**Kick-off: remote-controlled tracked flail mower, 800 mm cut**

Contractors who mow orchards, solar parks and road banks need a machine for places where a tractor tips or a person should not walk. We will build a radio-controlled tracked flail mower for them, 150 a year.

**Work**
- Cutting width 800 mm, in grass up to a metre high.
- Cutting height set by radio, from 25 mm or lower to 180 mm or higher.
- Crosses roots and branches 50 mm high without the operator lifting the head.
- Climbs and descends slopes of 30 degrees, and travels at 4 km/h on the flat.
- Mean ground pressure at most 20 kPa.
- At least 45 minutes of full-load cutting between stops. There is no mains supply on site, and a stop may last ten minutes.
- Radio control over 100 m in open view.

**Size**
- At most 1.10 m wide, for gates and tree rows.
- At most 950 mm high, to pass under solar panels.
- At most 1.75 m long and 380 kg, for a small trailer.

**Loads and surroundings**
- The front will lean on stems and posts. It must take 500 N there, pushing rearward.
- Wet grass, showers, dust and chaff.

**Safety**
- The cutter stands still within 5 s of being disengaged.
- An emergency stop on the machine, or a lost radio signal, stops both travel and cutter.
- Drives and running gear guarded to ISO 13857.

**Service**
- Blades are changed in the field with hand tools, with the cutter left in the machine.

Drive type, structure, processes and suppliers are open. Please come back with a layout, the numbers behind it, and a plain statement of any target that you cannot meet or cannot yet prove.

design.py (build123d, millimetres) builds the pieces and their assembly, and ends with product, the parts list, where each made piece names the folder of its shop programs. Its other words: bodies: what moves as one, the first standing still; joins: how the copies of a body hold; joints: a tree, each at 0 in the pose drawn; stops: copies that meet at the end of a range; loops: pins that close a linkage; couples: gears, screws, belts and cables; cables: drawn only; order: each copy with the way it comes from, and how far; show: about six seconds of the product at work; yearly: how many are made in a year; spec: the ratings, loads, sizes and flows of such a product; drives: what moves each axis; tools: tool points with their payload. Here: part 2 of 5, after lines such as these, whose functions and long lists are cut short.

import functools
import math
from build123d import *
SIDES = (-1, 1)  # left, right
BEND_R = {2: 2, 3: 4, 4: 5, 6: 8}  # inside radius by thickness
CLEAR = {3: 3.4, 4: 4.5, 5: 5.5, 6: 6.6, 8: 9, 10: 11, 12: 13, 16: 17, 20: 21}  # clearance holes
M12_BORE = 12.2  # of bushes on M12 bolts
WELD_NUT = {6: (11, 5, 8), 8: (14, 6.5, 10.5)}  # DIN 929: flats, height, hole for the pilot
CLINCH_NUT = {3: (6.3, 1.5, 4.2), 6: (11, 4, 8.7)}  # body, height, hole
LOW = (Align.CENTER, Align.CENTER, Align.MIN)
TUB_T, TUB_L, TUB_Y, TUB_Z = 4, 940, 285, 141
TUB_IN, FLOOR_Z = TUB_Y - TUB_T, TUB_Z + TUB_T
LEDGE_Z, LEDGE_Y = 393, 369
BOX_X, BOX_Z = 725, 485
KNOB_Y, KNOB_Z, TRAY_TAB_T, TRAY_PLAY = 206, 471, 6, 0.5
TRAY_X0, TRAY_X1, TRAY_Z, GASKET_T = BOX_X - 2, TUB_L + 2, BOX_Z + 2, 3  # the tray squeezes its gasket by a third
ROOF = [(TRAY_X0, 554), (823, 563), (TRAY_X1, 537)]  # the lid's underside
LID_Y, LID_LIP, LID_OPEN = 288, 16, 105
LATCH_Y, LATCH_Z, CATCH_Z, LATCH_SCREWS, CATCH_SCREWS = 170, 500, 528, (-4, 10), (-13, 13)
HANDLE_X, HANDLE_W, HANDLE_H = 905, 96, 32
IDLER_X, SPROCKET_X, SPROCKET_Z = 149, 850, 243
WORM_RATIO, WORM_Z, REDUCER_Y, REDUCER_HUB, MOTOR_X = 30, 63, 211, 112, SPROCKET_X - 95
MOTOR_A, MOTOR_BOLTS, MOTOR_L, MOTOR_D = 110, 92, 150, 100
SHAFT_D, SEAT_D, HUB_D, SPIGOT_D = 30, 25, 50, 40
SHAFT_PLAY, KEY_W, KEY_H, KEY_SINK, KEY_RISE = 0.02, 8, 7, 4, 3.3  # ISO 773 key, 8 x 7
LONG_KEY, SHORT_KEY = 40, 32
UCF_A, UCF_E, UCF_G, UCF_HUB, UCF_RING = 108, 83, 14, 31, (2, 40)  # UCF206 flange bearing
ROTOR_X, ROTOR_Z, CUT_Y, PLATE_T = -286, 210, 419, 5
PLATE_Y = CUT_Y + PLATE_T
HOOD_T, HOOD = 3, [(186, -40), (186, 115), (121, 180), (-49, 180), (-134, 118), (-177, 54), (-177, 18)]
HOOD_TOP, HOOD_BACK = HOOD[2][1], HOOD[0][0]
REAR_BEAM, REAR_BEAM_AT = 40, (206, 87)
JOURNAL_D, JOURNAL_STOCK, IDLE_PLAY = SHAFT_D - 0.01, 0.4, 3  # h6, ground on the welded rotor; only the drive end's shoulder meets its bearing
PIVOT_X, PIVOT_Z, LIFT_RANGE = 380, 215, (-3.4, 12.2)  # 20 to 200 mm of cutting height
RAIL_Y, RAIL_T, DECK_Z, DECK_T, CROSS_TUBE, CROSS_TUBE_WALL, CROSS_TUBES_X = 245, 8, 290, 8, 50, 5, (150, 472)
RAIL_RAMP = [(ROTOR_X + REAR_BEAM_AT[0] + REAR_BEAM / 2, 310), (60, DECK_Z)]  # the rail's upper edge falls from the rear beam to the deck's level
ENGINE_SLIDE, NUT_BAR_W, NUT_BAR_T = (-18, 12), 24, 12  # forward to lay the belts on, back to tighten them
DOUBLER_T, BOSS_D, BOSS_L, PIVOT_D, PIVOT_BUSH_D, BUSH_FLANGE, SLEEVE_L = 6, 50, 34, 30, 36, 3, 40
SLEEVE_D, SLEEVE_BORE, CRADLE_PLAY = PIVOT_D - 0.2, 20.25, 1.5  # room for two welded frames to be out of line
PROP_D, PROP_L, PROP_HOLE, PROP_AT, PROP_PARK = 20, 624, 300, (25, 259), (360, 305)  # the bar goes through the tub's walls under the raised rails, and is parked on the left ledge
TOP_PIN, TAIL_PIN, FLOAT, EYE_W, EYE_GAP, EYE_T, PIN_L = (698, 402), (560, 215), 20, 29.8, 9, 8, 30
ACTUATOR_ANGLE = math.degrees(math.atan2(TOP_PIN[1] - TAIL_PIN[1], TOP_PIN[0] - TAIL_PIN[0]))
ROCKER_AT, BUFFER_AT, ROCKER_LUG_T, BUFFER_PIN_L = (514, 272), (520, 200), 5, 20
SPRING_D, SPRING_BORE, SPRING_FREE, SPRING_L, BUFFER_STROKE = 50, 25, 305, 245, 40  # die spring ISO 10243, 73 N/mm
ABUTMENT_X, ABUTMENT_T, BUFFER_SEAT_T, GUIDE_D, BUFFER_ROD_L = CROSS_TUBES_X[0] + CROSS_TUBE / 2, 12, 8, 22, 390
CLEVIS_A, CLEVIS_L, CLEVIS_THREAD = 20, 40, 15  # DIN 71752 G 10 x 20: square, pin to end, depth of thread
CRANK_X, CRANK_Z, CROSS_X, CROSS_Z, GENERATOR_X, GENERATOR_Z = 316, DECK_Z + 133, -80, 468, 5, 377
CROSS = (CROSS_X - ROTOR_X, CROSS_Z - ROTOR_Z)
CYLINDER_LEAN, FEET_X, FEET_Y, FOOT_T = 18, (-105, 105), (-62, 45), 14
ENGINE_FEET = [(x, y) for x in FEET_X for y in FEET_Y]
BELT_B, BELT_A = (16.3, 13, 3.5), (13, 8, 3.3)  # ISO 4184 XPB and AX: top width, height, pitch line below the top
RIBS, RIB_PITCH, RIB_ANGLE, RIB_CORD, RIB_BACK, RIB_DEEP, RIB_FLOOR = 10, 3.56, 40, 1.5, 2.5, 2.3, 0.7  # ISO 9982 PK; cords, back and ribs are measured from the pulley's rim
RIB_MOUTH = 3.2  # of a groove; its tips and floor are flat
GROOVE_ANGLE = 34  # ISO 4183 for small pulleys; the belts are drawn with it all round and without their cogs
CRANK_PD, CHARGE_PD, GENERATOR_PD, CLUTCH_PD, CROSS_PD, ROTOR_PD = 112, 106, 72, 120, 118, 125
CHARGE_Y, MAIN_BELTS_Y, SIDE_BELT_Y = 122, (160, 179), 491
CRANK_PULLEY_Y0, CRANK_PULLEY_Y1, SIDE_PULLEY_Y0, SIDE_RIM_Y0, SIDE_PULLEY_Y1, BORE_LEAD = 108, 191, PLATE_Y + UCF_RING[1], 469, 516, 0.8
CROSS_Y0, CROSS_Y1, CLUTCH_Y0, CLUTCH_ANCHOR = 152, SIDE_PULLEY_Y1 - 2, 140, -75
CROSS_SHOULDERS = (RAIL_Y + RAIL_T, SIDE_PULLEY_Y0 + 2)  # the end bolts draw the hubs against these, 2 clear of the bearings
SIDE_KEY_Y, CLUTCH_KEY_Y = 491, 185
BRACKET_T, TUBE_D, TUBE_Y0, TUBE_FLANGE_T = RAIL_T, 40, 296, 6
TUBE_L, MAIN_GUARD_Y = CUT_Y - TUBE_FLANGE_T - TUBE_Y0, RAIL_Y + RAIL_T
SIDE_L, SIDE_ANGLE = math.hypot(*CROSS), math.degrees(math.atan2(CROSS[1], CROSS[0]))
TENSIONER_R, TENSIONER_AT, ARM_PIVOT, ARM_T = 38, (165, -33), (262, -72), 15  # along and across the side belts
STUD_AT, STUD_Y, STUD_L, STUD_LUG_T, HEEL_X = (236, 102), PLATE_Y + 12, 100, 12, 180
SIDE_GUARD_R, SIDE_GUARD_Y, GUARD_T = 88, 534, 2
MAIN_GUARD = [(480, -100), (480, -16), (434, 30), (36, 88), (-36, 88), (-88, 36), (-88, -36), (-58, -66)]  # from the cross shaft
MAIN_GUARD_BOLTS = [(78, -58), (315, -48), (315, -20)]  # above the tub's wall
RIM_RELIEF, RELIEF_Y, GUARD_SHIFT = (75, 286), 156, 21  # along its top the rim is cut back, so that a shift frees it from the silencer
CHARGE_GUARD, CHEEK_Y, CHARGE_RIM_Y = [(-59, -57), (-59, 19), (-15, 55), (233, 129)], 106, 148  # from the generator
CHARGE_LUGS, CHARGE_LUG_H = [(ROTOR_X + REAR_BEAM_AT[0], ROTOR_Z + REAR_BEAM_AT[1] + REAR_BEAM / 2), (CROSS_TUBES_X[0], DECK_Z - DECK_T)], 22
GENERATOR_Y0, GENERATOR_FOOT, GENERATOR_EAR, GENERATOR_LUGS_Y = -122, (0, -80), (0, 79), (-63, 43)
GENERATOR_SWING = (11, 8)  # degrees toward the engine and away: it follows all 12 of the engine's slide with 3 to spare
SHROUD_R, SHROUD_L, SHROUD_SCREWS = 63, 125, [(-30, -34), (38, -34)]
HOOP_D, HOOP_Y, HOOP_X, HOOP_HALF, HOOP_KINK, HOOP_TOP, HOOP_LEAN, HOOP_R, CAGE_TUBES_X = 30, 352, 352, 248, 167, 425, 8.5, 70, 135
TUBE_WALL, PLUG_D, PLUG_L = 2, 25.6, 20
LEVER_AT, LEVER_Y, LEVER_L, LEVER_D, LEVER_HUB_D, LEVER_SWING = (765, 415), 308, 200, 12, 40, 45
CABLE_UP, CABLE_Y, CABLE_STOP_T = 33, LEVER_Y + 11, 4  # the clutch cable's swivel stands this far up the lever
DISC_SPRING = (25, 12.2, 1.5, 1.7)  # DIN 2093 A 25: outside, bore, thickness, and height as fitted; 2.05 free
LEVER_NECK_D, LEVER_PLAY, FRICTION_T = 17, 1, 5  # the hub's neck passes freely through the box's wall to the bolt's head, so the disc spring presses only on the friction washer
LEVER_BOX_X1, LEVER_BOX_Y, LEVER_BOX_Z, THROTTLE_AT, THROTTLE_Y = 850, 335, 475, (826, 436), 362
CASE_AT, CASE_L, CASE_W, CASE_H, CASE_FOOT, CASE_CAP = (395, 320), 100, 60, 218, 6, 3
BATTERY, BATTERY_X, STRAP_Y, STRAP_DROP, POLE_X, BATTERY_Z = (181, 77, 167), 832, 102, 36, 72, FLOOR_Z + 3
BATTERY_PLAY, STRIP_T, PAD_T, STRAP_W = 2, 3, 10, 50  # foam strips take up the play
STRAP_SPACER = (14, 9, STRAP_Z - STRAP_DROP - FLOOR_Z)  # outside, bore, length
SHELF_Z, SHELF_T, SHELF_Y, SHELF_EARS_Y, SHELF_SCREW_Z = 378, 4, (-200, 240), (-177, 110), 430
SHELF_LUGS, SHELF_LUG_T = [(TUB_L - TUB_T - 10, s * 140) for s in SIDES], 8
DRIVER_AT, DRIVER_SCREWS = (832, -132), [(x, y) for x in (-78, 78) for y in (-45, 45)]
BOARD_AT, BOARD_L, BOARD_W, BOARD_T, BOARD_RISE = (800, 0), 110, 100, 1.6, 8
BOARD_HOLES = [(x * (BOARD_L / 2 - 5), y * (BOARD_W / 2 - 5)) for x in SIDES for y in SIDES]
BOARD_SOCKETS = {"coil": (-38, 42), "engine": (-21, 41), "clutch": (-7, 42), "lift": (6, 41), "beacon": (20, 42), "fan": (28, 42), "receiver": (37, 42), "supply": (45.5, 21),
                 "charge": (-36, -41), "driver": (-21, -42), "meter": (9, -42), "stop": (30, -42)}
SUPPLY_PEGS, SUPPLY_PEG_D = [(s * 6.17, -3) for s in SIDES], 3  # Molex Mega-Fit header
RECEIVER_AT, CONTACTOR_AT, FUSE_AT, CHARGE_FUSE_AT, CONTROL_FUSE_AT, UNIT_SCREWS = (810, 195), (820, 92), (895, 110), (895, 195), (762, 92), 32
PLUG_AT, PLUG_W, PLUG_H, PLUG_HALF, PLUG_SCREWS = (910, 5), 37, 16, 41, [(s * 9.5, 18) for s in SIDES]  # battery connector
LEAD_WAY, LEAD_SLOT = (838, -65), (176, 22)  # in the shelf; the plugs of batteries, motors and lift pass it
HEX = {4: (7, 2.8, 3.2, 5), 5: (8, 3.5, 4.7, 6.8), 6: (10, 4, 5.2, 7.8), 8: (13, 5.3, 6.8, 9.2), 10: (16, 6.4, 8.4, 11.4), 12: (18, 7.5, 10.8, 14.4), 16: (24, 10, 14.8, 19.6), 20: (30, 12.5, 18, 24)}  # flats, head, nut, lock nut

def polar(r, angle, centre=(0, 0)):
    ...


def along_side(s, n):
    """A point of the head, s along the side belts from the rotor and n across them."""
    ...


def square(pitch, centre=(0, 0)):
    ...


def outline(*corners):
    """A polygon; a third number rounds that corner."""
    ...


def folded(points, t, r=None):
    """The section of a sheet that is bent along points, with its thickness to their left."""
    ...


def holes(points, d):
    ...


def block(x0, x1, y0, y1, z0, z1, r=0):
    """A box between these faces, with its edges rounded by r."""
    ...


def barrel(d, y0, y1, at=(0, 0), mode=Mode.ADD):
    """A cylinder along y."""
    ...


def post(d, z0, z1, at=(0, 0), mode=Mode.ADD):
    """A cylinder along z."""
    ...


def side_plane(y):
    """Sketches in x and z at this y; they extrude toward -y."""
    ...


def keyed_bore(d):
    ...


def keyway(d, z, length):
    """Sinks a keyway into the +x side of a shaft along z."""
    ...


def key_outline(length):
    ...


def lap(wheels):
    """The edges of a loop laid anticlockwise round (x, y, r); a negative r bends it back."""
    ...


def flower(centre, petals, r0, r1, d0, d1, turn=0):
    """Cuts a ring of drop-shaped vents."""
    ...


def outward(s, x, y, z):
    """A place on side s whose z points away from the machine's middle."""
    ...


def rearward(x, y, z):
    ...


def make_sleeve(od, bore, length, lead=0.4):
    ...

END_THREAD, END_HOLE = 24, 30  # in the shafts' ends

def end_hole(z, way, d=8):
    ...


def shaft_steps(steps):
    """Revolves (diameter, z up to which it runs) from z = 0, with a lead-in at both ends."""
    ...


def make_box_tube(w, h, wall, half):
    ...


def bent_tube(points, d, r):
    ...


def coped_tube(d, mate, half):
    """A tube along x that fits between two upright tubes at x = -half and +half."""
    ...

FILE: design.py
# ---------------------------------------------------------------- cradle
def make_cradle_rail():
    back, beam_x, beam_z = ROTOR_X + HOOD_BACK, ROTOR_X + REAR_BEAM_AT[0] + REAR_BEAM / 2, ROTOR_Z + REAR_BEAM_AT[1] - REAR_BEAM / 2
    with BuildPart() as rail:
        with BuildSketch(Plane.XZ):
            add(outline((back, 195), (back, beam_z), (beam_x, beam_z), *RAIL_RAMP, (502, DECK_Z, 10), (502, 222, 10), (410, 178, 30), (340, 178, 30), (250, 205, 60)))
            holes([(PIVOT_X, PIVOT_Z)], BOSS_D + 0.3)
        extrude(amount=RAIL_T / 2, both=True)
    return rail.part


def make_cradle_tube():
    return make_box_tube(CROSS_TUBE, CROSS_TUBE, CROSS_TUBE_WALL, RAIL_Y)


def make_engine_deck():
    x0, x1 = CROSS_TUBES_X[0] - 15 - CRANK_X, CROSS_TUBES_X[1] + 15 - CRANK_X
    with BuildPart() as deck:
        with BuildSketch():
            add(outline((x0, -95, 8), (x1, -95, 8), (x1, 80, 8), (x0, 80, 8)))
            with Locations((0, -8)):
                RectangleRounded(150, 80, 15, mode=Mode.SUBTRACT)
            with Locations(*[(x + sum(ENGINE_SLIDE) / 2, y) for x, y in ENGINE_FEET]):
                SlotCenterToCenter(ENGINE_SLIDE[1] - ENGINE_SLIDE[0], CLEAR[10], mode=Mode.SUBTRACT)
        extrude(amount=-DECK_T)
    return deck.part


def make_nut_bar():
    with BuildPart() as bar:  # it slides under the deck with two of the engine's bolts
        with BuildSketch():
            with Locations((0, sum(FEET_Y) / 2)):
                RectangleRounded(NUT_BAR_W, FEET_Y[1] - FEET_Y[0] + NUT_BAR_W, 3)
            holes([(0, y) for y in FEET_Y], 10)
        extrude(amount=-NUT_BAR_T)
    return bar.part


def make_tail_lever():
    pivot, eye = [(x - TAIL_PIN[0], z - TAIL_PIN[1]) for x, z in (ROCKER_AT, BUFFER_AT)]
    with BuildPart() as lever:  # its waist clears the cradle's tube and the actuator's fork over the buffer's stroke
        with BuildSketch(Plane.XZ):
            add(outline((-67, 58, 13), (-46, 78, 13), (-4, 41, 30), (33, 21, 14), (6, -16, 14), (-52, -31, 11), (-52, -6, 8), (-22, 12, 10)))
            with Locations(polar(FLOAT / 2, ACTUATOR_ANGLE)):  # the slot lets the head float
                SlotCenterToCenter(FLOAT, 10.2, ACTUATOR_ANGLE, mode=Mode.SUBTRACT)
            holes([pivot, eye], 10.3)
        extrude(amount=EYE_T / 2, both=True)
    return lever.part


def make_rocker_lug():
    x = CROSS_TUBES_X[1] + CROSS_TUBE / 2 - ROCKER_AT[0]
    with BuildPart() as lug:
        with BuildSketch(Plane.XZ):
            add(outline((x, -34), (x + 6, -34), (15, -10, 12), (15, 15, 14), (x, 15, 10)))
            holes([(0, 0)], 10.3)
        extrude(amount=ROCKER_LUG_T / 2, both=True)
    return lug.part


def make_buffer_abutment():
    top = DECK_Z - DECK_T - NUT_BAR_T - 2 - BUFFER_AT[1]
    with BuildPart() as abutment:
        with BuildSketch(Plane.YZ):
            add(outline((-28, -28, 26), (28, -28, 26), (40, top, 4), (-40, top, 4)))
            holes([(0, 0)], CLEAR[12])
        extrude(amount=ABUTMENT_T)
    return abutment.part


def make_buffer_seat():
    return make_sleeve(SPRING_D, 10.5, BUFFER_SEAT_T, 0)


def make_buffer_guide():
    return make_sleeve(GUIDE_D, GUIDE_D - 2 * TUBE_WALL, SPRING_L - BUFFER_STROKE, 0)  # it keeps the spring straight, and ends its stroke


def make_guard_post():
    bolts = [(0, CROSS_Z + z - DECK_Z) for _, z in MAIN_GUARD_BOLTS[1:]]
    with BuildPart() as upright:
        with BuildSketch(Plane.XZ):
            add(outline((-25, 0), (25, 0), (13, bolts[1][1] + 13, 8), (-13, bolts[1][1] + 13, 8)))
            holes(bolts, 8)
        extrude(amount=RAIL_T / 2, both=True)
    return upright.part


def make_charge_guard_lug():
    with BuildPart() as lug:
        with BuildSketch(Plane.XZ):
            add(outline((-14, 0), (14, 0), (14, CHARGE_LUG_H + 14, 8), (-14, CHARGE_LUG_H + 14, 8)))
            holes([(0, CHARGE_LUG_H)], 8)
        extrude(amount=RAIL_T)
    return lug.part


def make_pivot_boss():
    return make_sleeve(BOSS_D, PIVOT_BUSH_D, BOSS_L, 1)


def make_pivot_sleeve():
    return make_sleeve(SLEEVE_D, SLEEVE_BORE, SLEEVE_L, 0.8)


def make_prop_bar():
    with BuildPart() as bar:
        shaft_steps([(PROP_D, PROP_L)])
        for s in SIDES:  # tapped for the thumb screws that hold it, parked or in use
            barrel(6, -PROP_D, PROP_D, (0, PROP_L / 2 + s * PROP_HOLE), Mode.SUBTRACT)
    return bar.part


def make_shaft_bracket():
    (x, z), top = CROSS, REAR_BEAM_AT[1] + REAR_BEAM / 2 - CROSS[1]
    knee = (HOOD[1][0] - x, HOOD[1][1] - z)
    heel = [(ramp_x - CROSS_X, ramp_z - CROSS_Z) for ramp_x, ramp_z in RAIL_RAMP]
    with BuildPart() as bracket:  # its heel stands on the right rail against the belts' pull, welded from both sides
        with BuildSketch(Plane.XZ):
            add(outline((-54, 54, 12), (-54, knee[1] + 54 + knee[0]), knee, (knee[0], top), (heel[0][0], top), *heel, (94, -46, 10), (54, -20), (54, 54, 12)))
            holes([(0, 0)], 44)
            holes(square(UCF_E), CLEAR[10])
            holes([(0, CLUTCH_ANCHOR)], CLEAR[8])
            holes(MAIN_GUARD_BOLTS[:1], 8)
        extrude(amount=BRACKET_T / 2, both=True)
    return bracket.part


def make_generator_lug():
    x = ROTOR_X + REAR_BEAM_AT[0] + REAR_BEAM / 2 - GENERATOR_X
    with BuildPart() as lug:
        with BuildSketch(Plane.XZ):
            add(outline((x, -15), (15, -15, 14), (15, 15, 14), (x, 15)))
            holes([(0, 0)], 10.3)
        extrude(amount=3, both=True)
    return lug.part


def make_generator_strap():
    r = math.dist(GENERATOR_EAR, GENERATOR_FOOT)
    start, end = 90 - GENERATOR_SWING[0], 90 + GENERATOR_SWING[1]
    knee = (ROTOR_X + HOOD[1][0] - GENERATOR_X, ROTOR_Z + HOOD[1][1] - GENERATOR_Z)
    with BuildPart() as strap:  # its slot runs round the generator's foot
        with BuildSketch(Plane.XZ):
            with Locations(GENERATOR_FOOT):
                SlotArc(Edge.make_circle(r, start_angle=start, end_angle=end + 6), 26)
            low, high = polar(r - 13, end + 6, GENERATOR_FOOT), polar(r + 13, end + 6, GENERATOR_FOOT)
            add(outline(polar(12, 135, knee), (-92, 14, 60), low, high, (-112, 36, 80), polar(52, 135, knee)))
            with Locations(GENERATOR_FOOT):
                SlotArc(Edge.make_circle(r, start_angle=start, end_angle=end), CLEAR[8], mode=Mode.SUBTRACT)
        extrude(amount=3, both=True)
    return strap.part


# ---------------------------------------------------------------- belt drive
CROSS_KEYS = [(CLUTCH_KEY_Y - CROSS_Y0, LONG_KEY), (SIDE_KEY_Y - CROSS_Y0, LONG_KEY)]
CROSS_STEPS = [(SEAT_D - SHAFT_PLAY, CROSS_SHOULDERS[0] - CROSS_Y0), (JOURNAL_D, CROSS_SHOULDERS[1] - CROSS_Y0), (SEAT_D - SHAFT_PLAY, CROSS_Y1 - CROSS_Y0)]


def make_cross_shaft():
    with BuildPart() as shaft:  # its journal is ground to h6
        shaft_steps(CROSS_STEPS)
        chamfer([edge for edge in shaft.edges().filter_by(GeomType.CIRCLE) if edge.radius > SEAT_D / 2], 0.5)
        end_hole(0, 1)
        end_hole(CROSS_Y1 - CROSS_Y0, -1)
        for z, length in CROSS_KEYS:
            keyway(SEAT_D, z, length)
    return shaft.part


def make_shaft_tube():
    return make_sleeve(TUBE_D, TUBE_D - 6, TUBE_L, 0)


def make_shaft_tube_flange():
    with BuildPart() as flange:
        with BuildSketch():
            RectangleRounded(UCF_A, UCF_A, 12)
            holes([(0, 0)], TUBE_D - 6)
            holes(square(UCF_E), CLEAR[10])
        extrude(amount=TUBE_FLANGE_T)
    return flange.part


def vee(belt, pitch_d, z, depth=None):
    """The section of a belt, or with a depth of its groove, in r and z."""
    width, height, above = belt
    top, depth = pitch_d / 2 + above, depth or height
    narrow = width / 2 - depth * math.tan(math.radians(GROOVE_ANGLE / 2))
    return [(top, z - width / 2), (top - depth, z - narrow), (top - depth, z + narrow), (top, z + width / 2)]


def groove(belt, pitch_d, z):
    return vee(belt, pitch_d, z, belt[1] + 3)


def ribs(r, z, depth):
    """The sections of a ribbed belt's ribs, or of their grooves, from a rim of radius r down."""
    narrow = RIB_MOUTH / 2 - depth * math.tan(math.radians(RIB_ANGLE / 2))
    middles = [z + (k - (RIBS - 1) / 2) * RIB_PITCH for k in range(RIBS)]
    return [[(r, m - RIB_MOUTH / 2), (r - depth, m - narrow), (r - depth, m + narrow), (r, m + RIB_MOUTH / 2)] for m in middles]


def pulley(rim, grooves, bore):
    """rim: (diameter, z up to which it runs) from z = 0."""
    with BuildPart() as wheel:
        shaft_steps(rim)
        for section in grooves:
            revolve(Plane.XZ * outline(*section), axis=Axis.Z, mode=Mode.SUBTRACT)
        Cone(bore / 2 + BORE_LEAD, bore / 2 - 1, BORE_LEAD + 1, align=LOW, mode=Mode.SUBTRACT)
        extrude(keyed_bore(bore), amount=rim[-1][1], mode=Mode.SUBTRACT)
    return wheel.part


CRANK_RIM = [(CHARGE_PD + 2 * BELT_A[2], MAIN_BELTS_Y[0] - 13 - CRANK_PULLEY_Y0), (CRANK_PD + 2 * BELT_B[2], CRANK_PULLEY_Y1 - CRANK_PULLEY_Y0)]
CRANK_GROOVES = [groove(BELT_A, CHARGE_PD, CHARGE_Y - CRANK_PULLEY_Y0), *[groove(BELT_B, CRANK_PD, y - CRANK_PULLEY_Y0) for y in MAIN_BELTS_Y]]


def side_pulley(pitch_d, y0, bore):
    d, depth = pitch_d - 2 * RIB_CORD, (RIB_MOUTH - RIB_FLOOR) / 2 / math.tan(math.radians(RIB_ANGLE / 2))
    return [(40, SIDE_RIM_Y0 - y0), (d, SIDE_PULLEY_Y1 - y0)], ribs(d / 2, SIDE_BELT_Y - y0, depth), bore


CROSS_PULLEY, ROTOR_PULLEY = side_pulley(CROSS_PD, CROSS_SHOULDERS[1], SEAT_D), side_pulley(ROTOR_PD, SIDE_PULLEY_Y0, SHAFT_D + 0.01)


def make_engine_pulley():
    return pulley(CRANK_RIM, CRANK_GROOVES, SEAT_D)


def make_cross_pulley():
    return pulley(*CROSS_PULLEY)


def make_rotor_pulley():
    return pulley(*ROTOR_PULLEY)


def make_belt(section, wheels):
    edges = lap(wheels)
    start, way = edges[0] @ 0, edges[0] % 0
    with BuildPart() as loop:
        with BuildSketch(Plane(start, x_dir=(way.Y, -way.X, 0), z_dir=way)):
            add(outline(*section))
        sweep(path=Wire(edges))
    return loop.part


def make_main_belt():
    return make_belt(vee(BELT_B, 0, 0), [(CRANK_X, CRANK_Z, CRANK_PD / 2), (CROSS_X, CROSS_Z, CLUTCH_PD / 2)])


def make_charge_belt():
    return make_belt(vee(BELT_A, 0, 0), [(CRANK_X, CRANK_Z, CHARGE_PD / 2), (GENERATOR_X, GENERATOR_Z, GENERATOR_PD / 2)])


def make_side_belt():
    back, half = RIB_BACK - RIB_CORD, RIBS * RIB_PITCH / 2
    section = [(back, -half), (-RIB_CORD, -half), *[corner for rib in ribs(-RIB_CORD, 0, RIB_DEEP) for corner in rib], (-RIB_CORD, half), (back, half)]
    return make_belt(section, [(0, 0, ROTOR_PD / 2), (*along_side(*TENSIONER_AT), -TENSIONER_R - back), (*CROSS, CROSS_PD / 2)])


ARM_W, ROLL_Y = 30, 2 * SIDE_BELT_Y - SIDE_PULLEY_Y1
TENSIONER_SPACER = (22, ROLL_Y - PLATE_Y - ARM_T)
ARM_L = math.dist(ARM_PIVOT, TENSIONER_AT)
ARM_ANGLE = SIDE_ANGLE + math.degrees(math.atan2(ARM_PIVOT[1] - TENSIONER_AT[1], ARM_PIVOT[0] - TENSIONER_AT[0]))


def make_tensioner_arm():
    pivot, heel, slope = polar(ARM_L, ARM_ANGLE), HEEL_X - along_side(*TENSIONER_AT)[0], -9
    under = polar(ARM_W / 2, slope - 90)
    with BuildPart() as arm:  # the stud bears squarely on its heel
        with BuildSketch(Plane.XZ):
            with Locations(polar(ARM_L / 2, ARM_ANGLE)):
                SlotCenterToCenter(ARM_L, ARM_W, ARM_ANGLE)
            add(outline((0, 0), under, (heel, under[1] + (heel - under[0]) * math.tan(math.radians(slope)), 4), (heel, ARM_W)))
            holes([(0, 0)], 12)
            holes([pivot], 12.3)
        extrude(amount=-ARM_T)
    return arm.part


def make_tensioner_spacer():
    return make_sleeve(TENSIONER_SPACER[0], M12_BORE, TENSIONER_SPACER[1])


def make_stud_lug():
    with BuildPart() as lug:
        with BuildSketch(Plane.YZ):
            add(outline((PLATE_Y - STUD_Y, -14), (14, -14, 6), (14, 14, 6), (PLATE_Y - STUD_Y, 14)))
            holes([(0, 0)], 12)
        extrude(amount=STUD_LUG_T)
    return lug.part


SIDE_FACET = SIDE_GUARD_R * math.tan(math.radians(22.5))
SIDE_GUARD = [(-SIDE_FACET, -SIDE_GUARD_R), (SIDE_L + SIDE_FACET, -SIDE_GUARD_R), (SIDE_L + SIDE_GUARD_R, -SIDE_FACET), (SIDE_L + SIDE_GUARD_R, SIDE_FACET),
              (SIDE_L + SIDE_FACET, SIDE_GUARD_R), (-SIDE_FACET, SIDE_GUARD_R), (-SIDE_GUARD_R, SIDE_FACET), (-SIDE_GUARD_R, -SIDE_FACET)]
SIDE_RIM_W = SIDE_GUARD_Y - GUARD_T - PLATE_Y


def make_side_guard():
    with BuildPart() as guard:
        with BuildSketch(Plane.XZ):
            add(outline(*[(*corner, 4) for corner in SIDE_GUARD]))
            for x in (0, SIDE_L):
                flower((x, 0), 16, 34, 58, 6, 6, 20)  # no vent lets a finger reach the pulleys
            for turn in (-70, 110):
                with Locations((SIDE_L / 2, 0)):
                    SlotArc(Edge.make_circle(52, start_angle=turn - 40, end_angle=turn + 115), 6, mode=Mode.SUBTRACT)
        extrude(amount=GUARD_T)
    return guard.part


def side_rim(corners):
    with BuildPart() as rim:
        with BuildSketch(Plane.XZ):
            add(folded(corners, GUARD_T))
        extrude(amount=-SIDE_RIM_W)
    return rim.part


def make_side_guard_top_rim():
    return side_rim([(SIDE_L + SIDE_GUARD_R, 0), *SIDE_GUARD[3:7], (-SIDE_GUARD_R, 0)])


def make_side_guard_bottom_rim():
    with BuildPart() as rim:
        add(side_rim([(-SIDE_GUARD_R, 0), SIDE_GUARD[7], *SIDE_GUARD[:3], (SIDE_L + SIDE_GUARD_R, 0)]))
        add(block(TENSIONER_AT[0] - 15, ARM_PIVOT[0] + 18, 0, 28, -SIDE_GUARD_R - 1, -80), mode=Mode.SUBTRACT)  # notch for the tensioner's arm and stud
    return rim.part


def make_side_guard_tab():
    with BuildPart() as tab:
        with BuildSketch():
            add(outline((-20, -17), (16, -17, 15), (16, 17, 15), (-20, 17)))
            holes([(0, 0)], CLEAR[8])
        extrude(amount=3)
    return tab.part


def make_side_guard_gusset():
    with BuildPart() as gusset:
        with BuildSketch(Plane.XZ):
            add(outline((-20, 3), (8, 3), (8, 7), (-16, 45), (-20, 45)))
        extrude(amount=1.5, both=True)
    return gusset.part


def make_main_guard():
    crank = (CRANK_X - CROSS_X, CRANK_Z - CROSS_Z)
    with BuildPart() as guard:
        with BuildSketch(Plane.XZ):
            add(outline(MAIN_GUARD[0], *[(*corner, 4) for corner in MAIN_GUARD[1:-1]], (-70, -54), (-70, 40), (-44, 66), (66, 66, 10), (66, -85, 6), (415, -110)))
            holes(MAIN_GUARD_BOLTS, CLEAR[8])
            holes([crank], 8)
            flower(crank, 14, 24, 50, 5, 8)
            for k in range(7):  # two rows of slanted vents
                for s in SIDES:
                    with Locations((108 + 33 * k, -12 - 3.8 * k + 32 * s)):
                        SlotOverall(58, 8, 45 * s - 6.5, mode=Mode.SUBTRACT)
        extrude(amount=GUARD_T)
    return guard.part


def make_main_guard_rim():
    (x0, z0), (x1, z1), (start, end) = MAIN_GUARD[3], MAIN_GUARD[2], RIM_RELIEF
    top, edge = Location((x0, 0, z0), (0, math.degrees(math.atan2(z0 - z1, x1 - x0)), 0)), CRANK_PULLEY_Y0 - MAIN_GUARD_Y
    with BuildPart() as rim:  # its rear covers the whole engine pulley
        with BuildSketch(Plane.XZ):
            add(folded(MAIN_GUARD, GUARD_T))
        extrude(amount=-edge)
        with Locations(top):
            add(block(-200, start, edge, CLUTCH_Y0 - MAIN_GUARD_Y, -200, 20), mode=Mode.SUBTRACT)
            add(block(start, end, edge, RELIEF_Y - MAIN_GUARD_Y, -20, 20), mode=Mode.SUBTRACT)
    return rim.part


CHARGE_BOLTS = [(x - GENERATOR_X, z + CHARGE_LUG_H - GENERATOR_Z) for x, z in CHARGE_LUGS]


def make_charge_guard():
    (x0, z0), (x1, z1), low, end = *CHARGE_BOLTS, CHARGE_GUARD[0][1], CHARGE_GUARD[-1][0]
    with BuildPart() as cheek:  # the generator's and the engine's cases close it at the ends
        with BuildSketch(Plane.XZ):
            add(outline((x0 - 14, low, 6), (x0 - 14, z0 + 14, 6), (CHARGE_GUARD[0][0], z0 + 14), *[(*corner, BEND_R[GUARD_T]) for corner in CHARGE_GUARD[1:-1]], CHARGE_GUARD[-1],
                        (end, low + 20, 6), (x1 + 14, z1 - 14, 6), (x1 - 14, z1 - 14, 6), (x1 - 24, low)))
            add(outline((-24, low), (-24, 16, 12), (30, 16, 12), (30, low)), mode=Mode.SUBTRACT)  # the generator's shaft swings here
            holes(CHARGE_BOLTS, CLEAR[8])
        extrude(amount=-GUARD_T)
    return cheek.part

def make_charge_guard_rim():
    (x0, z0), (x1, z1), width = *CHARGE_GUARD[-2:], CHARGE_RIM_Y - CHEEK_Y
    with BuildPart() as rim:
        with BuildSketch(Plane.XZ):
            add(folded(CHARGE_GUARD, GUARD_T))
        extrude(amount=-width)
        add(block(CHARGE_BOLTS[0][0], x0, 0, GUARD_T, CHARGE_GUARD[0][1], CHARGE_BOLTS[0][1] + 14), mode=Mode.SUBTRACT)  # notch for the cheek's foot
        with Locations(Location((x0, 0, z0), (0, math.degrees(math.atan2(z0 - z1, x1 - x0)), 0))):  # it passes the clutch
            add(block(-120, 15, CLUTCH_Y0 - 2 - CHEEK_Y, width, -120, 20), mode=Mode.SUBTRACT)
    return rim.part


def make_generator_shroud():
    with BuildPart() as shroud:
        with BuildSketch(Plane.XZ):
            add(folded([(SHROUD_R - 8, SHROUD_R), (-SHROUD_R, SHROUD_R), (-SHROUD_R, -45)], GUARD_T, SHROUD_R - GUARD_T))
        extrude(amount=-SHROUD_L)
    return shroud.part


def make_generator_shroud_end():
    with BuildPart() as end:
        with BuildSketch(Plane.XZ):
            add(outline((SHROUD_R - 8, SHROUD_R, 3), (-SHROUD_R, SHROUD_R, SHROUD_R), (-SHROUD_R, -45, 3), (SHROUD_R - 8, -45, 3)))
            flower((0, 4), 8, 14, 38, 4, 9)
            holes(SHROUD_SCREWS, CLEAR[6])
        extrude(amount=GUARD_T)
    return end.part


# ---------------------------------------------------------------- cage
HOOP_CORNER = HOOP_HALF - (HOOP_TOP - HOOP_KINK) * math.tan(math.radians(HOOP_LEAN))
HOOP_PATH = [(-HOOP_HALF, 0, 0), (-HOOP_HALF, 0, HOOP_KINK), (-HOOP_CORNER, 0, HOOP_TOP), (HOOP_CORNER, 0, HOOP_TOP), (HOOP_HALF, 0, HOOP_KINK), (HOOP_HALF, 0, 0)]


def make_hoop():
    return bent_tube(HOOP_PATH, HOOP_D, HOOP_R)


def make_cage_tube():
    return coped_tube(HOOP_D, HOOP_D, HOOP_Y)


def make_hoop_plug():
    return make_sleeve(PLUG_D, 10, PLUG_L, 1)


# ---------------------------------------------------------------- tray, lid and controls
def roof_z(x):
    (x0, z0), (x1, z1) = ROOF[:2] if x < ROOF[1][0] else ROOF[1:]
    return z0 + (x - x0) * (z1 - z0) / (x1 - x0)


def make_tray():
    with BuildPart() as tray:
        with BuildSketch(Plane.XZ):
            add(folded([(TRAY_X0, ROOF[0][1] - 2), (TRAY_X0, TRAY_Z), (TRAY_X1, TRAY_Z), (TRAY_X1, ROOF[2][1] - 2)], 2))
        extrude(amount=TUB_Y, both=True)
        with Locations(*[rearward(TRAY_X1 - 2, s * LATCH_Y, LATCH_Z + z) for s in SIDES for z in LATCH_SCREWS]):
            Cylinder(CLINCH_NUT[3][2] / 2, 2, align=LOW, mode=Mode.SUBTRACT)
        for s in SIDES:  # room for the nuts of the lid's catches
            add(block(TRAY_X1 - 2, TRAY_X1, s * LATCH_Y - 20, s * LATCH_Y + 20, CATCH_Z - 5, ROOF[2][1]), mode=Mode.SUBTRACT)
    return tray.part


def make_tray_end():
    with BuildPart() as end:
        with BuildSketch(Plane.XZ):
            add(outline((TRAY_X0, TRAY_Z, 4), (TRAY_X1, TRAY_Z, 4), (*ROOF[2], 4), (*ROOF[1], 4), (*ROOF[0], 4)))
        extrude(amount=1, both=True)
    return end.part


def make_tray_tab():
    with BuildPart() as tab:
        with BuildSketch(Plane.YZ):
            add(outline((-15, TRAY_Z - KNOB_Z), (-15, -12, 6), (15, -12, 6), (15, TRAY_Z - KNOB_Z)))
            holes([(0, 0)], 6)
        extrude(amount=TRAY_TAB_T)
    return tab.part


LID = [(TRAY_X0 - 1, ROOF[0][1] - LID_LIP), (TRAY_X0 - 1, roof_z(TRAY_X0 - 1)), ROOF[1], (TRAY_X1 + 1, roof_z(TRAY_X1 + 1)), (TRAY_X1 + 1, ROOF[2][1] - LID_LIP)]
HANDLE = Location((HANDLE_X, 0, roof_z(HANDLE_X)), (0, math.degrees(math.atan2(ROOF[1][1] - ROOF[2][1], ROOF[2][0] - ROOF[1][0])), 0))


def make_lid():
    with BuildPart() as lid:
        with BuildSketch(Plane.XZ):
            add(folded(LID, 2))
        extrude(amount=LID_Y, both=True)
        with Locations(*[HANDLE * Pos(0, s * HANDLE_W / 2, 0) for s in SIDES]):
            Cylinder(CLEAR[4] / 2, 6, mode=Mode.SUBTRACT)
        with Locations(*[rearward(TRAY_X1 + 1, s * LATCH_Y + y, CATCH_Z) for s in SIDES for y in CATCH_SCREWS]):
            Cylinder(CLINCH_NUT[3][2] / 2, 2, align=LOW, mode=Mode.SUBTRACT)
    return lid.part


def make_lid_end():
    x0, x1 = TRAY_X0 - 3, TRAY_X1 + 3
    with BuildPart() as end:
        with BuildSketch(Plane.XZ):
            add(outline((x0, LID[0][1]), (ROOF[1][0], ROOF[1][1] - LID_LIP), (x1, LID[-1][1]), (x1, roof_z(x1) + 2, 4), (ROOF[1][0], ROOF[1][1] + 2, 4), (x0, roof_z(x0) + 2, 4)))
        extrude(amount=1, both=True)
    return end.part


def make_lever_box():
    rise = LEVER_BOX_Z - LEVER_AT[1]
    back = LEVER_AT[0] + rise * math.tan(math.radians(LEVER_SWING)) + LEVER_D / 2 / math.cos(math.radians(LEVER_SWING)) + 0.15
    with BuildPart() as box:
        with BuildSketch(Plane.YZ.offset(BOX_X)):
            add(folded([(LEVER_BOX_Y, LEDGE_Z), (LEVER_BOX_Y, LEVER_BOX_Z), (TUB_Y, LEVER_BOX_Z)], 3))
        extrude(amount=LEVER_BOX_X1 - BOX_X)
        add(block(LEVER_AT[0] - LEVER_D / 2, back, LEVER_Y - 7, LEVER_Y + 7, LEVER_BOX_Z - 4, LEVER_BOX_Z), mode=Mode.SUBTRACT)  # the slot's ends stop the lever
        barrel(LEVER_NECK_D + LEVER_PLAY, LEVER_BOX_Y - 3, LEVER_BOX_Y, LEVER_AT, Mode.SUBTRACT)
    return box.part


def make_throttle_bracket():
    with BuildPart() as bracket:
        with BuildSketch(Plane.YZ):
            add(folded([(LEVER_BOX_Y, -30), (THROTTLE_Y, -30), (THROTTLE_Y, 30), (LEVER_BOX_Y, 30)], 3))
        extrude(amount=22, both=True)
        barrel(CLEAR[6], THROTTLE_Y - 3, THROTTLE_Y, mode=Mode.SUBTRACT)
    return bracket.part


LEVER_HUB_Y = TUB_Y + FRICTION_T
LEVER_HUB_L, LEVER_NECK_L = LEVER_BOX_Y + LEVER_PLAY - LEVER_HUB_Y, 3 + 2 * LEVER_PLAY
LEVER_SINK = 13.8  # it clears the fillet under the bolt's head
ROD_FOOT, ROD_THREAD, ROD_SEAT = 7, 16, LEVER_Y - LEVER_HUB_Y  # the rod is screwed into the hub
LEVER_ROD = [(LEVER_D, LEVER_L - 15 - ROD_FOOT), (7.7, LEVER_L - 12 - ROD_FOOT), (10, LEVER_L - ROD_FOOT)]


def make_lever_hub():
    with BuildPart() as hub:
        post(LEVER_HUB_D, 0, LEVER_HUB_L - LEVER_NECK_L)
        post(LEVER_NECK_D, 0, LEVER_HUB_L)
        chamfer(hub.edges().group_by(Axis.Z)[-1], 0.4)
        with Locations((0, 0, LEVER_HUB_L)):
            CounterSinkHole(M12_BORE / 2, LEVER_SINK / 2, counter_sink_angle=90)
        barrel(LEVER_D, -LEVER_HUB_D, 0, (0, ROD_SEAT), Mode.SUBTRACT)
    return hub.part


def make_lever_rod():
    with BuildPart() as rod:
        shaft_steps(LEVER_ROD)
        barrel(6, -LEVER_D, LEVER_D, (0, CABLE_UP - ROD_FOOT), Mode.SUBTRACT)  # tapped for the cable's swivel
    return rod.part


def make_cable_stop():
    with BuildPart() as stop:  # it holds the clutch cable's adjuster
        with BuildSketch(Plane.YZ):
            add(outline((CABLE_Y - 12, -12, 4), (LEVER_BOX_Y - 3, -12), (LEVER_BOX_Y - 3, 12), (CABLE_Y - 12, 12, 4)))
            holes([(CABLE_Y, 0)], CLEAR[8])
        extrude(amount=CABLE_STOP_T)
    return stop.part


def make_regulator_case():
    x, y = CASE_L / 2, CASE_W / 2
    with BuildPart() as case:
        with BuildSketch():
            add(folded([(x, -y), (x, y), (-x, y), (-x, -y)], 2))
        extrude(amount=CASE_H)
        for z in (60, 140):
            barrel(CLEAR[5], 0, y, (0, z), Mode.SUBTRACT)
        barrel(16, 0, y, (18, CASE_H - 20), Mode.SUBTRACT)
    return case.part


def case_plate(tapped):
    with BuildPart() as plate:
        with BuildSketch():
            RectangleRounded(CASE_L, CASE_W, 4)
            if tapped:
                holes([(s * 30, 0) for s in SIDES], 6)
        extrude(amount=CASE_FOOT if tapped else CASE_CAP)
    return plate.part


def make_regulator_case_foot():
    return case_plate(True)


def make_regulator_case_cap():
    return case_plate(False)


def beside(at, offsets):
    return [(at[0] + x, at[1] + y) for x, y in offsets]


UNIT_HOLES = [spot for at in (RECEIVER_AT, CONTACTOR_AT, FUSE_AT, CHARGE_FUSE_AT, CONTROL_FUSE_AT) for spot in beside(at, [(0, -UNIT_SCREWS), (0, UNIT_SCREWS)])]
STANDOFFS = beside(BOARD_AT, BOARD_HOLES) + beside(PLUG_AT, PLUG_SCREWS)


def slot_outline(size, more=0):
    with BuildSketch(mode=Mode.PRIVATE) as slot:
        RectangleRounded(size[0] + 2 * more, size[1] + 2 * more, 9 + more)
    return slot.sketch


def make_shelf():
    x0, x1, under, top = BOX_X + TUB_T, TUB_L - TUB_T - 1, SHELF_Z - SHELF_T, SHELF_SCREW_Z + 12
    left, right = SHELF_EARS_Y
    with BuildPart() as shelf:  # with the battery's plug drawn it is dead, and every lead from below unplugs, so that it lifts off the batteries
        with BuildSketch(side_plane(SHELF_Y[1])):
            add(folded([(x0, top), (x0, under), (x1, under)], SHELF_T))
        extrude(amount=SHELF_Y[1] - SHELF_Y[0])
        with BuildSketch(Plane.YZ.offset(x0)):  # the flange is cut back to two ears, clear of the air inlet
            add(outline((left + 12, top), (left + 12, under + 32, 5), (right - 15, under + 32, 5), (right - 15, top)))
            with Locations(*[(y, SHELF_SCREW_Z) for y in SHELF_EARS_Y]):
                Circle(CLINCH_NUT[6][2] / 2)
        extrude(amount=SHELF_T, mode=Mode.SUBTRACT)
        add(block(x0, x0 + 55, right + 25, SHELF_Y[1], under, top), mode=Mode.SUBTRACT)  # it passes the isolator
        with BuildSketch(Plane.XY.offset(SHELF_Z)):
            with Locations(*beside(DRIVER_AT, DRIVER_SCREWS), *UNIT_HOLES):
                Circle(2)
            with Locations(*STANDOFFS):
                Circle(1.5)
            with Locations(LEAD_WAY):
                add(slot_outline(LEAD_SLOT))
            with Locations(*beside((6, 0), SHELF_LUGS)):
                SlotCenterToCenter(16, CLEAR[6])
        extrude(amount=-SHELF_T, mode=Mode.SUBTRACT)
    return shelf.part


def make_battery_tray():
    x = BATTERY[0] / 2 + BATTERY_PLAY + 3
    with BuildPart() as tray:
        with BuildSketch(Plane.XZ):
            add(folded([(-x, 35), (-x, 0), (x, 0), (x, 35)], 3))
        extrude(amount=BATTERY[1], both=True)
    return tray.part


def make_battery_strap():
    y, ear = BATTERY[1] + BATTERY_PLAY, STRAP_Y + 14
    with BuildPart() as strap:  # two long bolts draw it down on the batteries
        with BuildSketch(Plane.YZ):
            add(folded([(-ear, -STRAP_DROP), (-y, -STRAP_DROP), (-y, 0), (y, 0), (y, -STRAP_DROP), (ear, -STRAP_DROP)], 3))
        extrude(amount=STRAP_W / 2, both=True)
        for s in SIDES:
            post(CLEAR[8], -STRAP_DROP, 0, (0, s * STRAP_Y), Mode.SUBTRACT)
    return strap.part


def make_strap_spacer():
    return make_sleeve(*STRAP_SPACER, 0)


def make_control_board():
    with BuildPart() as board:
        with BuildSketch():
            Rectangle(BOARD_L, BOARD_W)
            holes(BOARD_HOLES, 3.2)
            holes(beside(BOARD_SOCKETS["supply"], SUPPLY_PEGS), SUPPLY_PEG_D)
        extrude(amount=BOARD_T)
    return board.part


# ---------------------------------------------------------------- bought: fasteners
def hexagon(flats, z0, z1, crown=True):
    with BuildPart(mode=Mode.PRIVATE) as body:
        with BuildSketch(Plane.XY.offset(z0)):
            RegularPolygon(flats / 2, 6, major_radius=False)
        extrude(amount=z1 - z0)
        if crown:
            edge = 0.06 * flats
            revolve(Plane.XZ * outline((0, z0), (flats / 2, z0), (0.6 * flats, z0 + edge), (0.6 * flats, z1 - edge), (flats / 2, z1), (0, z1)), axis=Axis.Z, mode=Mode.INTERSECT)
    return body.part


def shank(d, length):
    revolve(Plane.XZ * outline((0, 0), (0, -length), (d / 2 - 0.6, -length), (d / 2, 0.6 - length), (d / 2, 0)), axis=Axis.Z)


@functools.cache
def make_bolt(d, length):  # ISO 4017, ISO 4014
    with BuildPart() as bolt:
        add(hexagon(HEX[d][0], 0, HEX[d][1]))
        shank(d, length)
    return bolt.part


@functools.cache
def make_cap_screw(d, length):  # ISO 4762
    head, key = {3: (5.5, 2.5), 4: (7, 3), 5: (8.5, 4), 6: (10, 5), 8: (13, 6)}[d]
    with BuildPart() as screw:
        post(head, 0, d)
        chamfer(screw.edges().group_by(Axis.Z)[-1], d / 10)
        shank(d, length)
        add(hexagon(key, 0.45 * d, d, False), mode=Mode.SUBTRACT)
    return screw.part


@functools.cache
def make_button_screw(d, length):  # ISO 7380
    head, height, key = {3: (5.7, 1.65, 2), 4: (7.6, 2.2, 2.5), 5: (9.5, 2.75, 3), 6: (10.5, 3.3, 4)}[d]
    with BuildPart() as screw:
        post(head, 0, height)
        fillet(screw.edges().group_by(Axis.Z)[-1], 0.85 * height)
        shank(d, length)
        add(hexagon(key, 0.4 * height, height, False), mode=Mode.SUBTRACT)
    return screw.part


@functools.cache
def make_nut(d, locking=False):  # ISO 4032, ISO 7040
    flats, _, height, collar = HEX[d]
    with BuildPart() as nut:
        add(hexagon(flats, 0, height))
        if locking:
            post(0.94 * flats, height, collar)
            fillet(nut.edges().group_by(Axis.Z)[-1], 0.07 * flats)
        post(d, 0, collar, mode=Mode.SUBTRACT)
    return nut.part


def make_thin_nut():  # ISO 4035 M8
    with BuildPart() as nut:
        add(hexagon(HEX[8][0], 0, 4))
        post(8, 0, 4, mode=Mode.SUBTRACT)
    return nut.part


def make_weld_nut(d):
    flats, height, hole = WELD_NUT[d]
    with BuildPart() as nut:
        add(hexagon(flats, 0, height, False))
        post(hole - 0.1, -0.8, 0)
        post(d, -0.8, height, mode=Mode.SUBTRACT)
    return nut.part


def make_clinch_nut(d):
    body, height, hole = CLINCH_NUT[d]
    with BuildPart() as nut:
        post(body, 0, height)
        post(hole, -0.9, 0)
        post(d, -0.9, height, mode=Mode.SUBTRACT)
    return nut.part


def make_shoulder_screw(length):  # ISO 7379
    with BuildPart() as screw:
        revolve(Plane.XZ * outline((0, -13), (3.3, -13), (4, -12.3), (4, -2.8), (3.1, -2.8), (3.1, 0), (5, 0), (5, length), (8, length), (8, length + 6.4), (7.4, length + 7), (0, length + 7)), axis=Axis.Z)
        add(hexagon(5, length + 2.8, length + 7, False), mode=Mode.SUBTRACT)
    return screw.part


def make_buffer_rod():  # DIN 976 M10
    with BuildPart() as rod:
        shank(10, BUFFER_ROD_L)
    return rod.part


def make_buffer_clevis():  # DIN 71752
    half = CLEVIS_A / 2 - 0.1
    with BuildPart() as clevis:
        add(block(-half, half, -half, half, -12, CLEVIS_L - CLEVIS_THREAD, 1))
        post(18, 0, CLEVIS_L)
        add(block(-CLEVIS_A, CLEVIS_A, -5, 5, -CLEVIS_A, CLEVIS_A), mode=Mode.SUBTRACT)
        barrel(10.1, -CLEVIS_A, CLEVIS_A, mode=Mode.SUBTRACT)
        post(10, 0, CLEVIS_L, mode=Mode.SUBTRACT)
    return clevis.part


def make_disc_spring():
    od, bore, t, height = DISC_SPRING
    with BuildPart() as disc:
        revolve(Plane.XZ * outline((od / 2, 0), (od / 2, t), (bore / 2, height), (bore / 2, height - t)), axis=Axis.Z)
    return disc.part


def make_grub_screw():  # ISO 4026 M6x5
    with BuildPart() as screw:
        shank(6, 5)
        add(hexagon(3, -2, 0, False), mode=Mode.SUBTRACT)
    return screw.part


def make_key(length):
    with BuildPart() as key:
        extrude(key_outline(length), amount=KEY_H)
    return key.part


def make_thumb_screw():
    with BuildPart() as screw:
        post(20, 0, 13)
        fillet(screw.edges().group_by(Axis.Z)[-1], 2)
        with PolarLocations(10.6, 12):
            Cylinder(1.6, 13, align=LOW, mode=Mode.SUBTRACT)
        shank(6, 12)
    return screw.part


def make_standoff():
    with BuildPart() as standoff:
        add(hexagon(5.5, 0, BOARD_RISE, False))
        shank(3, 5)
        post(3, 2, BOARD_RISE, mode=Mode.SUBTRACT)
    return standoff.part


# ---------------------------------------------------------------- bought: bearings
def make_bearing_outer_ring(od, ring, width):
    with BuildPart() as bearing:
        post(od, 0, width)
        chamfer(bearing.edges().filter_by(GeomType.CIRCLE), 0.3)
        post(ring + 0.1, 0, width, mode=Mode.SUBTRACT)
    return bearing.part


def make_flange_bearing():
    with BuildPart() as housing:
        with BuildSketch():
            RectangleRounded(UCF_A, UCF_A, (UCF_A - UCF_E) / 2)
            holes(square(UCF_E), 12)
        extrude(amount=UCF_G)
        fillet(housing.faces().sort_by(Axis.Z)[-1].outer_wire().edges(), 2)
        revolve(Plane.XZ * outline((0, UCF_G), (45, UCF_G), (39, UCF_G + 3), (36.5, UCF_HUB, 2), (0, UCF_HUB)), axis=Axis.Z)
        barrel(7, 30, 43, (0, 23))  # grease nipple
        barrel(4.4, 43, 48, (0, 23))
        post(40.1, 0, UCF_HUB, mode=Mode.SUBTRACT)
        post(52, 0, 8, mode=Mode.SUBTRACT)
        post(60.1, UCF_HUB - 4, UCF_HUB, mode=Mode.SUBTRACT)
        post(61.2, UCF_HUB - 4, UCF_HUB - 2, mode=Mode.SUBTRACT)  # groove for an end cap
    return housing.part


GRUBS = [Rot(0, 0, turn) * rearward(20, 0, UCF_RING[1] - 5) for turn in (30, 150)]


def make_flange_bearing_ring():
    with BuildPart() as ring:
        post(40, *UCF_RING)
        post(SHAFT_D, *UCF_RING, mode=Mode.SUBTRACT)
        with Locations(*GRUBS):
            Cylinder(3, 14, mode=Mode.SUBTRACT)
    return ring.part


def make_bearing_cap():
    with BuildPart() as cap:
        post(60, UCF_HUB - 4, 60)
        fillet(cap.edges().group_by(Axis.Z)[-1], 3)
        revolve(Plane.XZ * outline((0, UCF_HUB - 4), (30, UCF_HUB - 4), (30.5, UCF_HUB - 2.6), (30.5, UCF_HUB - 2.1), (0, UCF_HUB - 2.1)), axis=Axis.Z)  # bead
        post(56, UCF_HUB - 4, 57.5, mode=Mode.SUBTRACT)
    return cap.part


def make_pivot_bush():
    with BuildPart() as bush:
        post(46, 0, BUSH_FLANGE)
        post(PIVOT_BUSH_D + 0.04, -30, 0)  # r6
        chamfer(bush.edges().group_by(Axis.Z)[0], 0.6)
        post(PIVOT_D, -30, BUSH_FLANGE, mode=Mode.SUBTRACT)
    return bush.part


ROLL_L = SIDE_PULLEY_Y1 - ROLL_Y


def make_tensioner_roller():
    with BuildPart() as roller:
        post(2 * TENSIONER_R, 2, ROLL_L - 2)
        chamfer(roller.edges().filter_by(GeomType.CIRCLE), 1.5)
        post(20.1, 0, ROLL_L, mode=Mode.SUBTRACT)
    return roller.part


# ---------------------------------------------------------------- bought: track drives
REDUCER_FACE, REDUCER_FLANGE, REDUCER_NOSE, WORM_D, WORM_L = TUB_IN - REDUCER_Y, 16, MOTOR_X - SPROCKET_X, 40, 90


def worm_bore(d, x0, x1, mode=Mode.ADD):
    with Locations(((x0 + x1) / 2, 0, WORM_Z)):
        Cylinder(d / 2, x1 - x0, rotation=(0, 90, 0), mode=mode)


def make_reducer_case(s):
    with BuildPart() as case:
        add(block(-72, 72, -40, 40, -72, 102, 10))
        for z in (-60, -30, 0, 30, 60, 90):  # cooling ribs
            add(block(-66, 66, -47, 47, z - 2, z + 2))
        barrel(110, -51.5, 51.5)
        barrel(80, 0, s * REDUCER_FACE)
        add(block(-UCF_A / 2, UCF_A / 2, s * (REDUCER_FACE - REDUCER_FLANGE), s * REDUCER_FACE, -UCF_A / 2, UCF_A / 2))
        worm_bore(70, REDUCER_NOSE, -70)
        add(block(REDUCER_NOSE, REDUCER_NOSE + 12, -MOTOR_A / 2, MOTOR_A / 2, WORM_Z - MOTOR_A / 2, WORM_Z + MOTOR_A / 2))
        barrel(104, -30, 30, mode=Mode.SUBTRACT)  # oil bath
        barrel(40.1, -60, 60, mode=Mode.SUBTRACT)
        barrel(60, s * 51.5, s * REDUCER_FACE, mode=Mode.SUBTRACT)
        worm_bore(44, -WORM_L / 2 - 0.1, WORM_L / 2 + 0.1, Mode.SUBTRACT)
        worm_bore(30.1, REDUCER_NOSE, 62, Mode.SUBTRACT)
        for at in square(UCF_E):
            barrel(10, s * (REDUCER_FACE - REDUCER_FLANGE), s * REDUCER_FACE, at, Mode.SUBTRACT)
        with Locations(*[rearward(REDUCER_NOSE, y, z) for y, z in square(MOTOR_BOLTS, (0, WORM_Z))]):
            Cylinder(4, 12, align=LOW, mode=Mode.SUBTRACT)
    return case.part


def make_reducer_wheel():
    with BuildPart() as wheel:
        post(40, -REDUCER_HUB / 2, REDUCER_HUB / 2)
        post(2 * WORM_Z - WORM_D - 0.6, -14, 14)
        extrude(keyed_bore(SEAT_D), amount=REDUCER_HUB / 2, both=True, mode=Mode.SUBTRACT)
    return wheel.part


def make_reducer_worm():
    with BuildPart() as worm:  # its thread is not drawn
        post(30, REDUCER_NOSE - 60, -2)
        post(WORM_D, REDUCER_NOSE - WORM_L / 2, REDUCER_NOSE + WORM_L / 2)
        post(14, -32, -2, mode=Mode.SUBTRACT)
        add(block(0, 9.3, -2.5, 2.5, -32, -2), mode=Mode.SUBTRACT)
    return worm.part


MOTOR_GLAND = (66, 128)


def make_motor_case():
    with BuildPart() as case:
        with BuildSketch():
            RectangleRounded(MOTOR_A, MOTOR_A, 8)
            holes(square(MOTOR_BOLTS), CLEAR[8])
        extrude(amount=12)
        post(MOTOR_D, 12, MOTOR_L)
        with PolarLocations(51, 12):
            with Locations((0, 0, 92)):
                Box(5, 4, 96)
        with Locations(rearward(45, 0, MOTOR_GLAND[1])):  # cable gland
            Cylinder(12, MOTOR_GLAND[0] - 45, align=LOW)
        post(92, 14, MOTOR_L - 12, mode=Mode.SUBTRACT)
        post(14.1, 0, MOTOR_L, mode=Mode.SUBTRACT)
    return case.part


def make_motor_stator():
    with BuildPart() as stator:
        post(92, 30, 120)
        post(56, 30, 120, mode=Mode.SUBTRACT)
        with PolarLocations(35, 12):
            Cylinder(4.5, 120, align=LOW, mode=Mode.SUBTRACT)
    return stator.part


def make_motor_rotor():
    with BuildPart() as rotor:
        post(14, -30, MOTOR_L + 30)
        post(55, 30, 120)
        add(block(0, 9, -2.5, 2.5, -28, -4))
    return rotor.part


def make_motor_brake():
    with BuildPart() as brake:
        post(88, MOTOR_L, MOTOR_L + 38)
        fillet(brake.edges().group_by(Axis.Z)[-1], 4)
        post(14.1, MOTOR_L, MOTOR_L + 32, mode=Mode.SUBTRACT)
    return brake.part


# ---------------------------------------------------------------- bought: engine; its sizes run from the crankshaft
CYLINDER = Plane(origin=(0, 15, 0), x_dir=(0, 1, 0), z_dir=(-math.cos(math.radians(CYLINDER_LEAN)), 0, math.sin(math.radians(CYLINDER_LEAN))))
FEET_Z, FLYWHEEL_Y, RECOIL_Y, ENGINE_Y, PTO_Y = DECK_Z - CRANK_Z, -105, -170, -225, 100
HEAD_TOP, STARTER_AT, SOLENOID, CARBURETTOR, TANK_Z, CLEANER_Z = 236, (100, 104), (146, 96), (-230, 96), 162, 150


def make_crankcase():
    with BuildPart() as case:
        with BuildSketch(side_plane(PTO_Y)):
            Circle(104)
            add(outline((-84, FEET_Z), (84, FEET_Z), (88, -50), (-88, -50)))
            with Locations(STARTER_AT):
                add(outline((-45, -45), (-10, -58), (0, 0), (-58, -10)))
        extrude(amount=PTO_Y - FLYWHEEL_Y)
        add(block(-122, 122, -82, 65, FEET_Z, FEET_Z + FOOT_T))
        barrel(76, PTO_Y, PTO_Y + 5)
        for turn in range(15, 360, 45):  # bolt bosses of the side cover
            barrel(16, PTO_Y, PTO_Y + 4, polar(92, turn))
        with BuildSketch(CYLINDER.offset(60)):
            RectangleRounded(96, 84, 14)
        extrude(amount=HEAD_TOP - 60)
        with BuildSketch(*[CYLINDER.offset(104 + 10 * k) for k in range(12)]):  # cooling fins
            RectangleRounded(136, 112, 14)
        extrude(amount=4)
        post(36, 100, CLEANER_Z, (-190, 60))  # exhaust port
        barrel(24, -70, -20, (-204, 90))  # inlet
        barrel(44, -140, -60, CARBURETTOR)
        for y in (-70, 70):  # tank brackets
            add(block(-30, 30, y - 8, y + 8, 95, TANK_Z))
        barrel(68, FLYWHEEL_Y, PTO_Y, STARTER_AT, Mode.SUBTRACT)
        barrel(176, -85, 80, mode=Mode.SUBTRACT)
        barrel(35.1, FLYWHEEL_Y, PTO_Y + 5, mode=Mode.SUBTRACT)
        for at in ENGINE_FEET:
            post(CLEAR[10], FEET_Z, FEET_Z + FOOT_T, at, Mode.SUBTRACT)
    return case.part


def make_crankshaft():
    with BuildPart() as shaft:
        post(35, -160, PTO_Y + 8)
        post(SEAT_D, PTO_Y, CRANK_PULLEY_Y1 - 3)
        post(140, -18, 48)  # webs
        post(220, -155, -115)  # flywheel
        post(8, CRANK_PULLEY_Y1 - 3 - END_HOLE, CRANK_PULLEY_Y1, mode=Mode.SUBTRACT)
        keyway(SEAT_D, 140, LONG_KEY)
    return shaft.part


def make_valve_cover():
    with BuildPart() as cover:
        with BuildSketch(CYLINDER.offset(HEAD_TOP)):
            RectangleRounded(122, 92, 14)
        extrude(amount=6)
        with BuildSketch(CYLINDER.offset(HEAD_TOP + 6)):
            RectangleRounded(108, 82, 12)
        extrude(amount=32, taper=8)
        fillet(cover.faces().sort_by(Axis(CYLINDER.origin, CYLINDER.z_dir))[-1].edges(), 6)
        with Locations(CYLINDER.offset(HEAD_TOP + 6)):
            with GridLocations(108, 78, 2, 2):
                Cylinder(5, 6, align=LOW)
    return cover.part


def make_blower_housing():
    with BuildPart() as housing:
        with BuildSketch(side_plane(FLYWHEEL_Y)):
            Circle(130)
            add(outline((-70, -109), (-205, 10, 25), (-205, 128, 20), (0, 130), (0, 0)))
        extrude(amount=FLYWHEEL_Y - RECOIL_Y)
        fillet(housing.faces().sort_by(Axis.Y)[0].edges(), 14)
        barrel(230, -162, FLYWHEEL_Y, mode=Mode.SUBTRACT)
        barrel(44.2, RECOIL_Y, FLYWHEEL_Y, CARBURETTOR, Mode.SUBTRACT)
        with Locations(*[outward(-1, x, -RECOIL_Y - 20, z) for x, z in ((-178, -6), (-66, -104), (112, -58), (100, 76))]):  # its bolts
            Cylinder(7, 18, align=LOW)
            add(hexagon(10, 18, 23, False))
    return housing.part


def make_recoil_starter():
    with BuildPart() as recoil:
        revolve(outline((0, RECOIL_Y), (104, RECOIL_Y), (104, RECOIL_Y - 5), (98, RECOIL_Y - 6), (86, ENGINE_Y, 12), (0, ENGINE_Y)), axis=Axis.Y)
        with BuildSketch(side_plane(ENGINE_Y + 8)):  # grille round the badge
            with Locations(*[(x, 54 - abs(x) / 7) for x in range(-36, 37, 12)], *[(x, abs(x) / 7 - 54) for x in range(-36, 37, 12)]):
                SlotOverall(30, 6, 90)
            with Locations(*[(s * (54 - abs(z) / 7), z) for s in SIDES for z in range(-24, 25, 12)]):
                SlotOverall(28, 6)
        extrude(amount=10, mode=Mode.SUBTRACT)
        with BuildSketch(side_plane(ENGINE_Y)):
            RectangleRounded(64, 64, 8)
            RectangleRounded(54, 54, 5, mode=Mode.SUBTRACT)
        extrude(amount=3)
        with BuildSketch(side_plane(RECOIL_Y - 12)):  # air slots in the rim
            with PolarLocations(98, 30):
                Rectangle(22, 8)
        extrude(amount=28, mode=Mode.SUBTRACT)
        with Locations(Location((0, -195, 0), (0, 54, 0))):  # rope and grip
            with Locations((0, 0, 80)):
                Cylinder(7, 66, align=LOW)
            add(block(-32, 32, -11, 11, 142, 164, 5))
            for z in (149, 153, 157):
                add(block(-26, 26, -11, -10, z - 1, z + 1), mode=Mode.SUBTRACT)
    return recoil.part


def make_air_cleaner():
    with BuildPart() as cleaner:
        add(block(-300, -166, ENGINE_Y, -105, CLEANER_Z, 270, 14))
        with BuildSketch(Plane.XY.offset(CLEANER_Z + 14)):  # the cover's rim
            with Locations((-233, (ENGINE_Y - 105) / 2)):
                RectangleRounded(139, 125, 16)
        extrude(amount=11)
        add(block(-305, -300, -185, -140, CLEANER_Z + 10, CLEANER_Z + 30, 1.5))  # catch
        add(block(-300, -207, ENGINE_Y, -140, 52, CLEANER_Z + 25, 12))
        barrel(16, ENGINE_Y - 5, ENGINE_Y, (-280, 82))
        add(block(-268, -190, ENGINE_Y - 1, ENGINE_Y + 2, 212, 240))
        add(block(-258, -246, ENGINE_Y - 1, ENGINE_Y + 2, 74, 108))  # fuel tap and its plate
        barrel(16, ENGINE_Y - 6, ENGINE_Y, (-234, 76))
        add(block(-237, -231, ENGINE_Y - 9, ENGINE_Y - 5, 70, 94, 1))
    return cleaner.part


def make_carburettor_bowl():
    with BuildPart() as bowl:
        post(48, 38, 52, (-255, -182))
        fillet(bowl.edges().group_by(Axis.Z)[0], 4)
        post(24, 30, 38, (-255, -182))
        post(10, 22, 30, (-255, -182))
    return bowl.part


def make_engine_lever():
    with BuildPart() as lever:
        add(block(0, 70, -5, 5, -2, 2))
        add(block(62, 92, -6, 6, -4, 4, 2))
    return lever.part
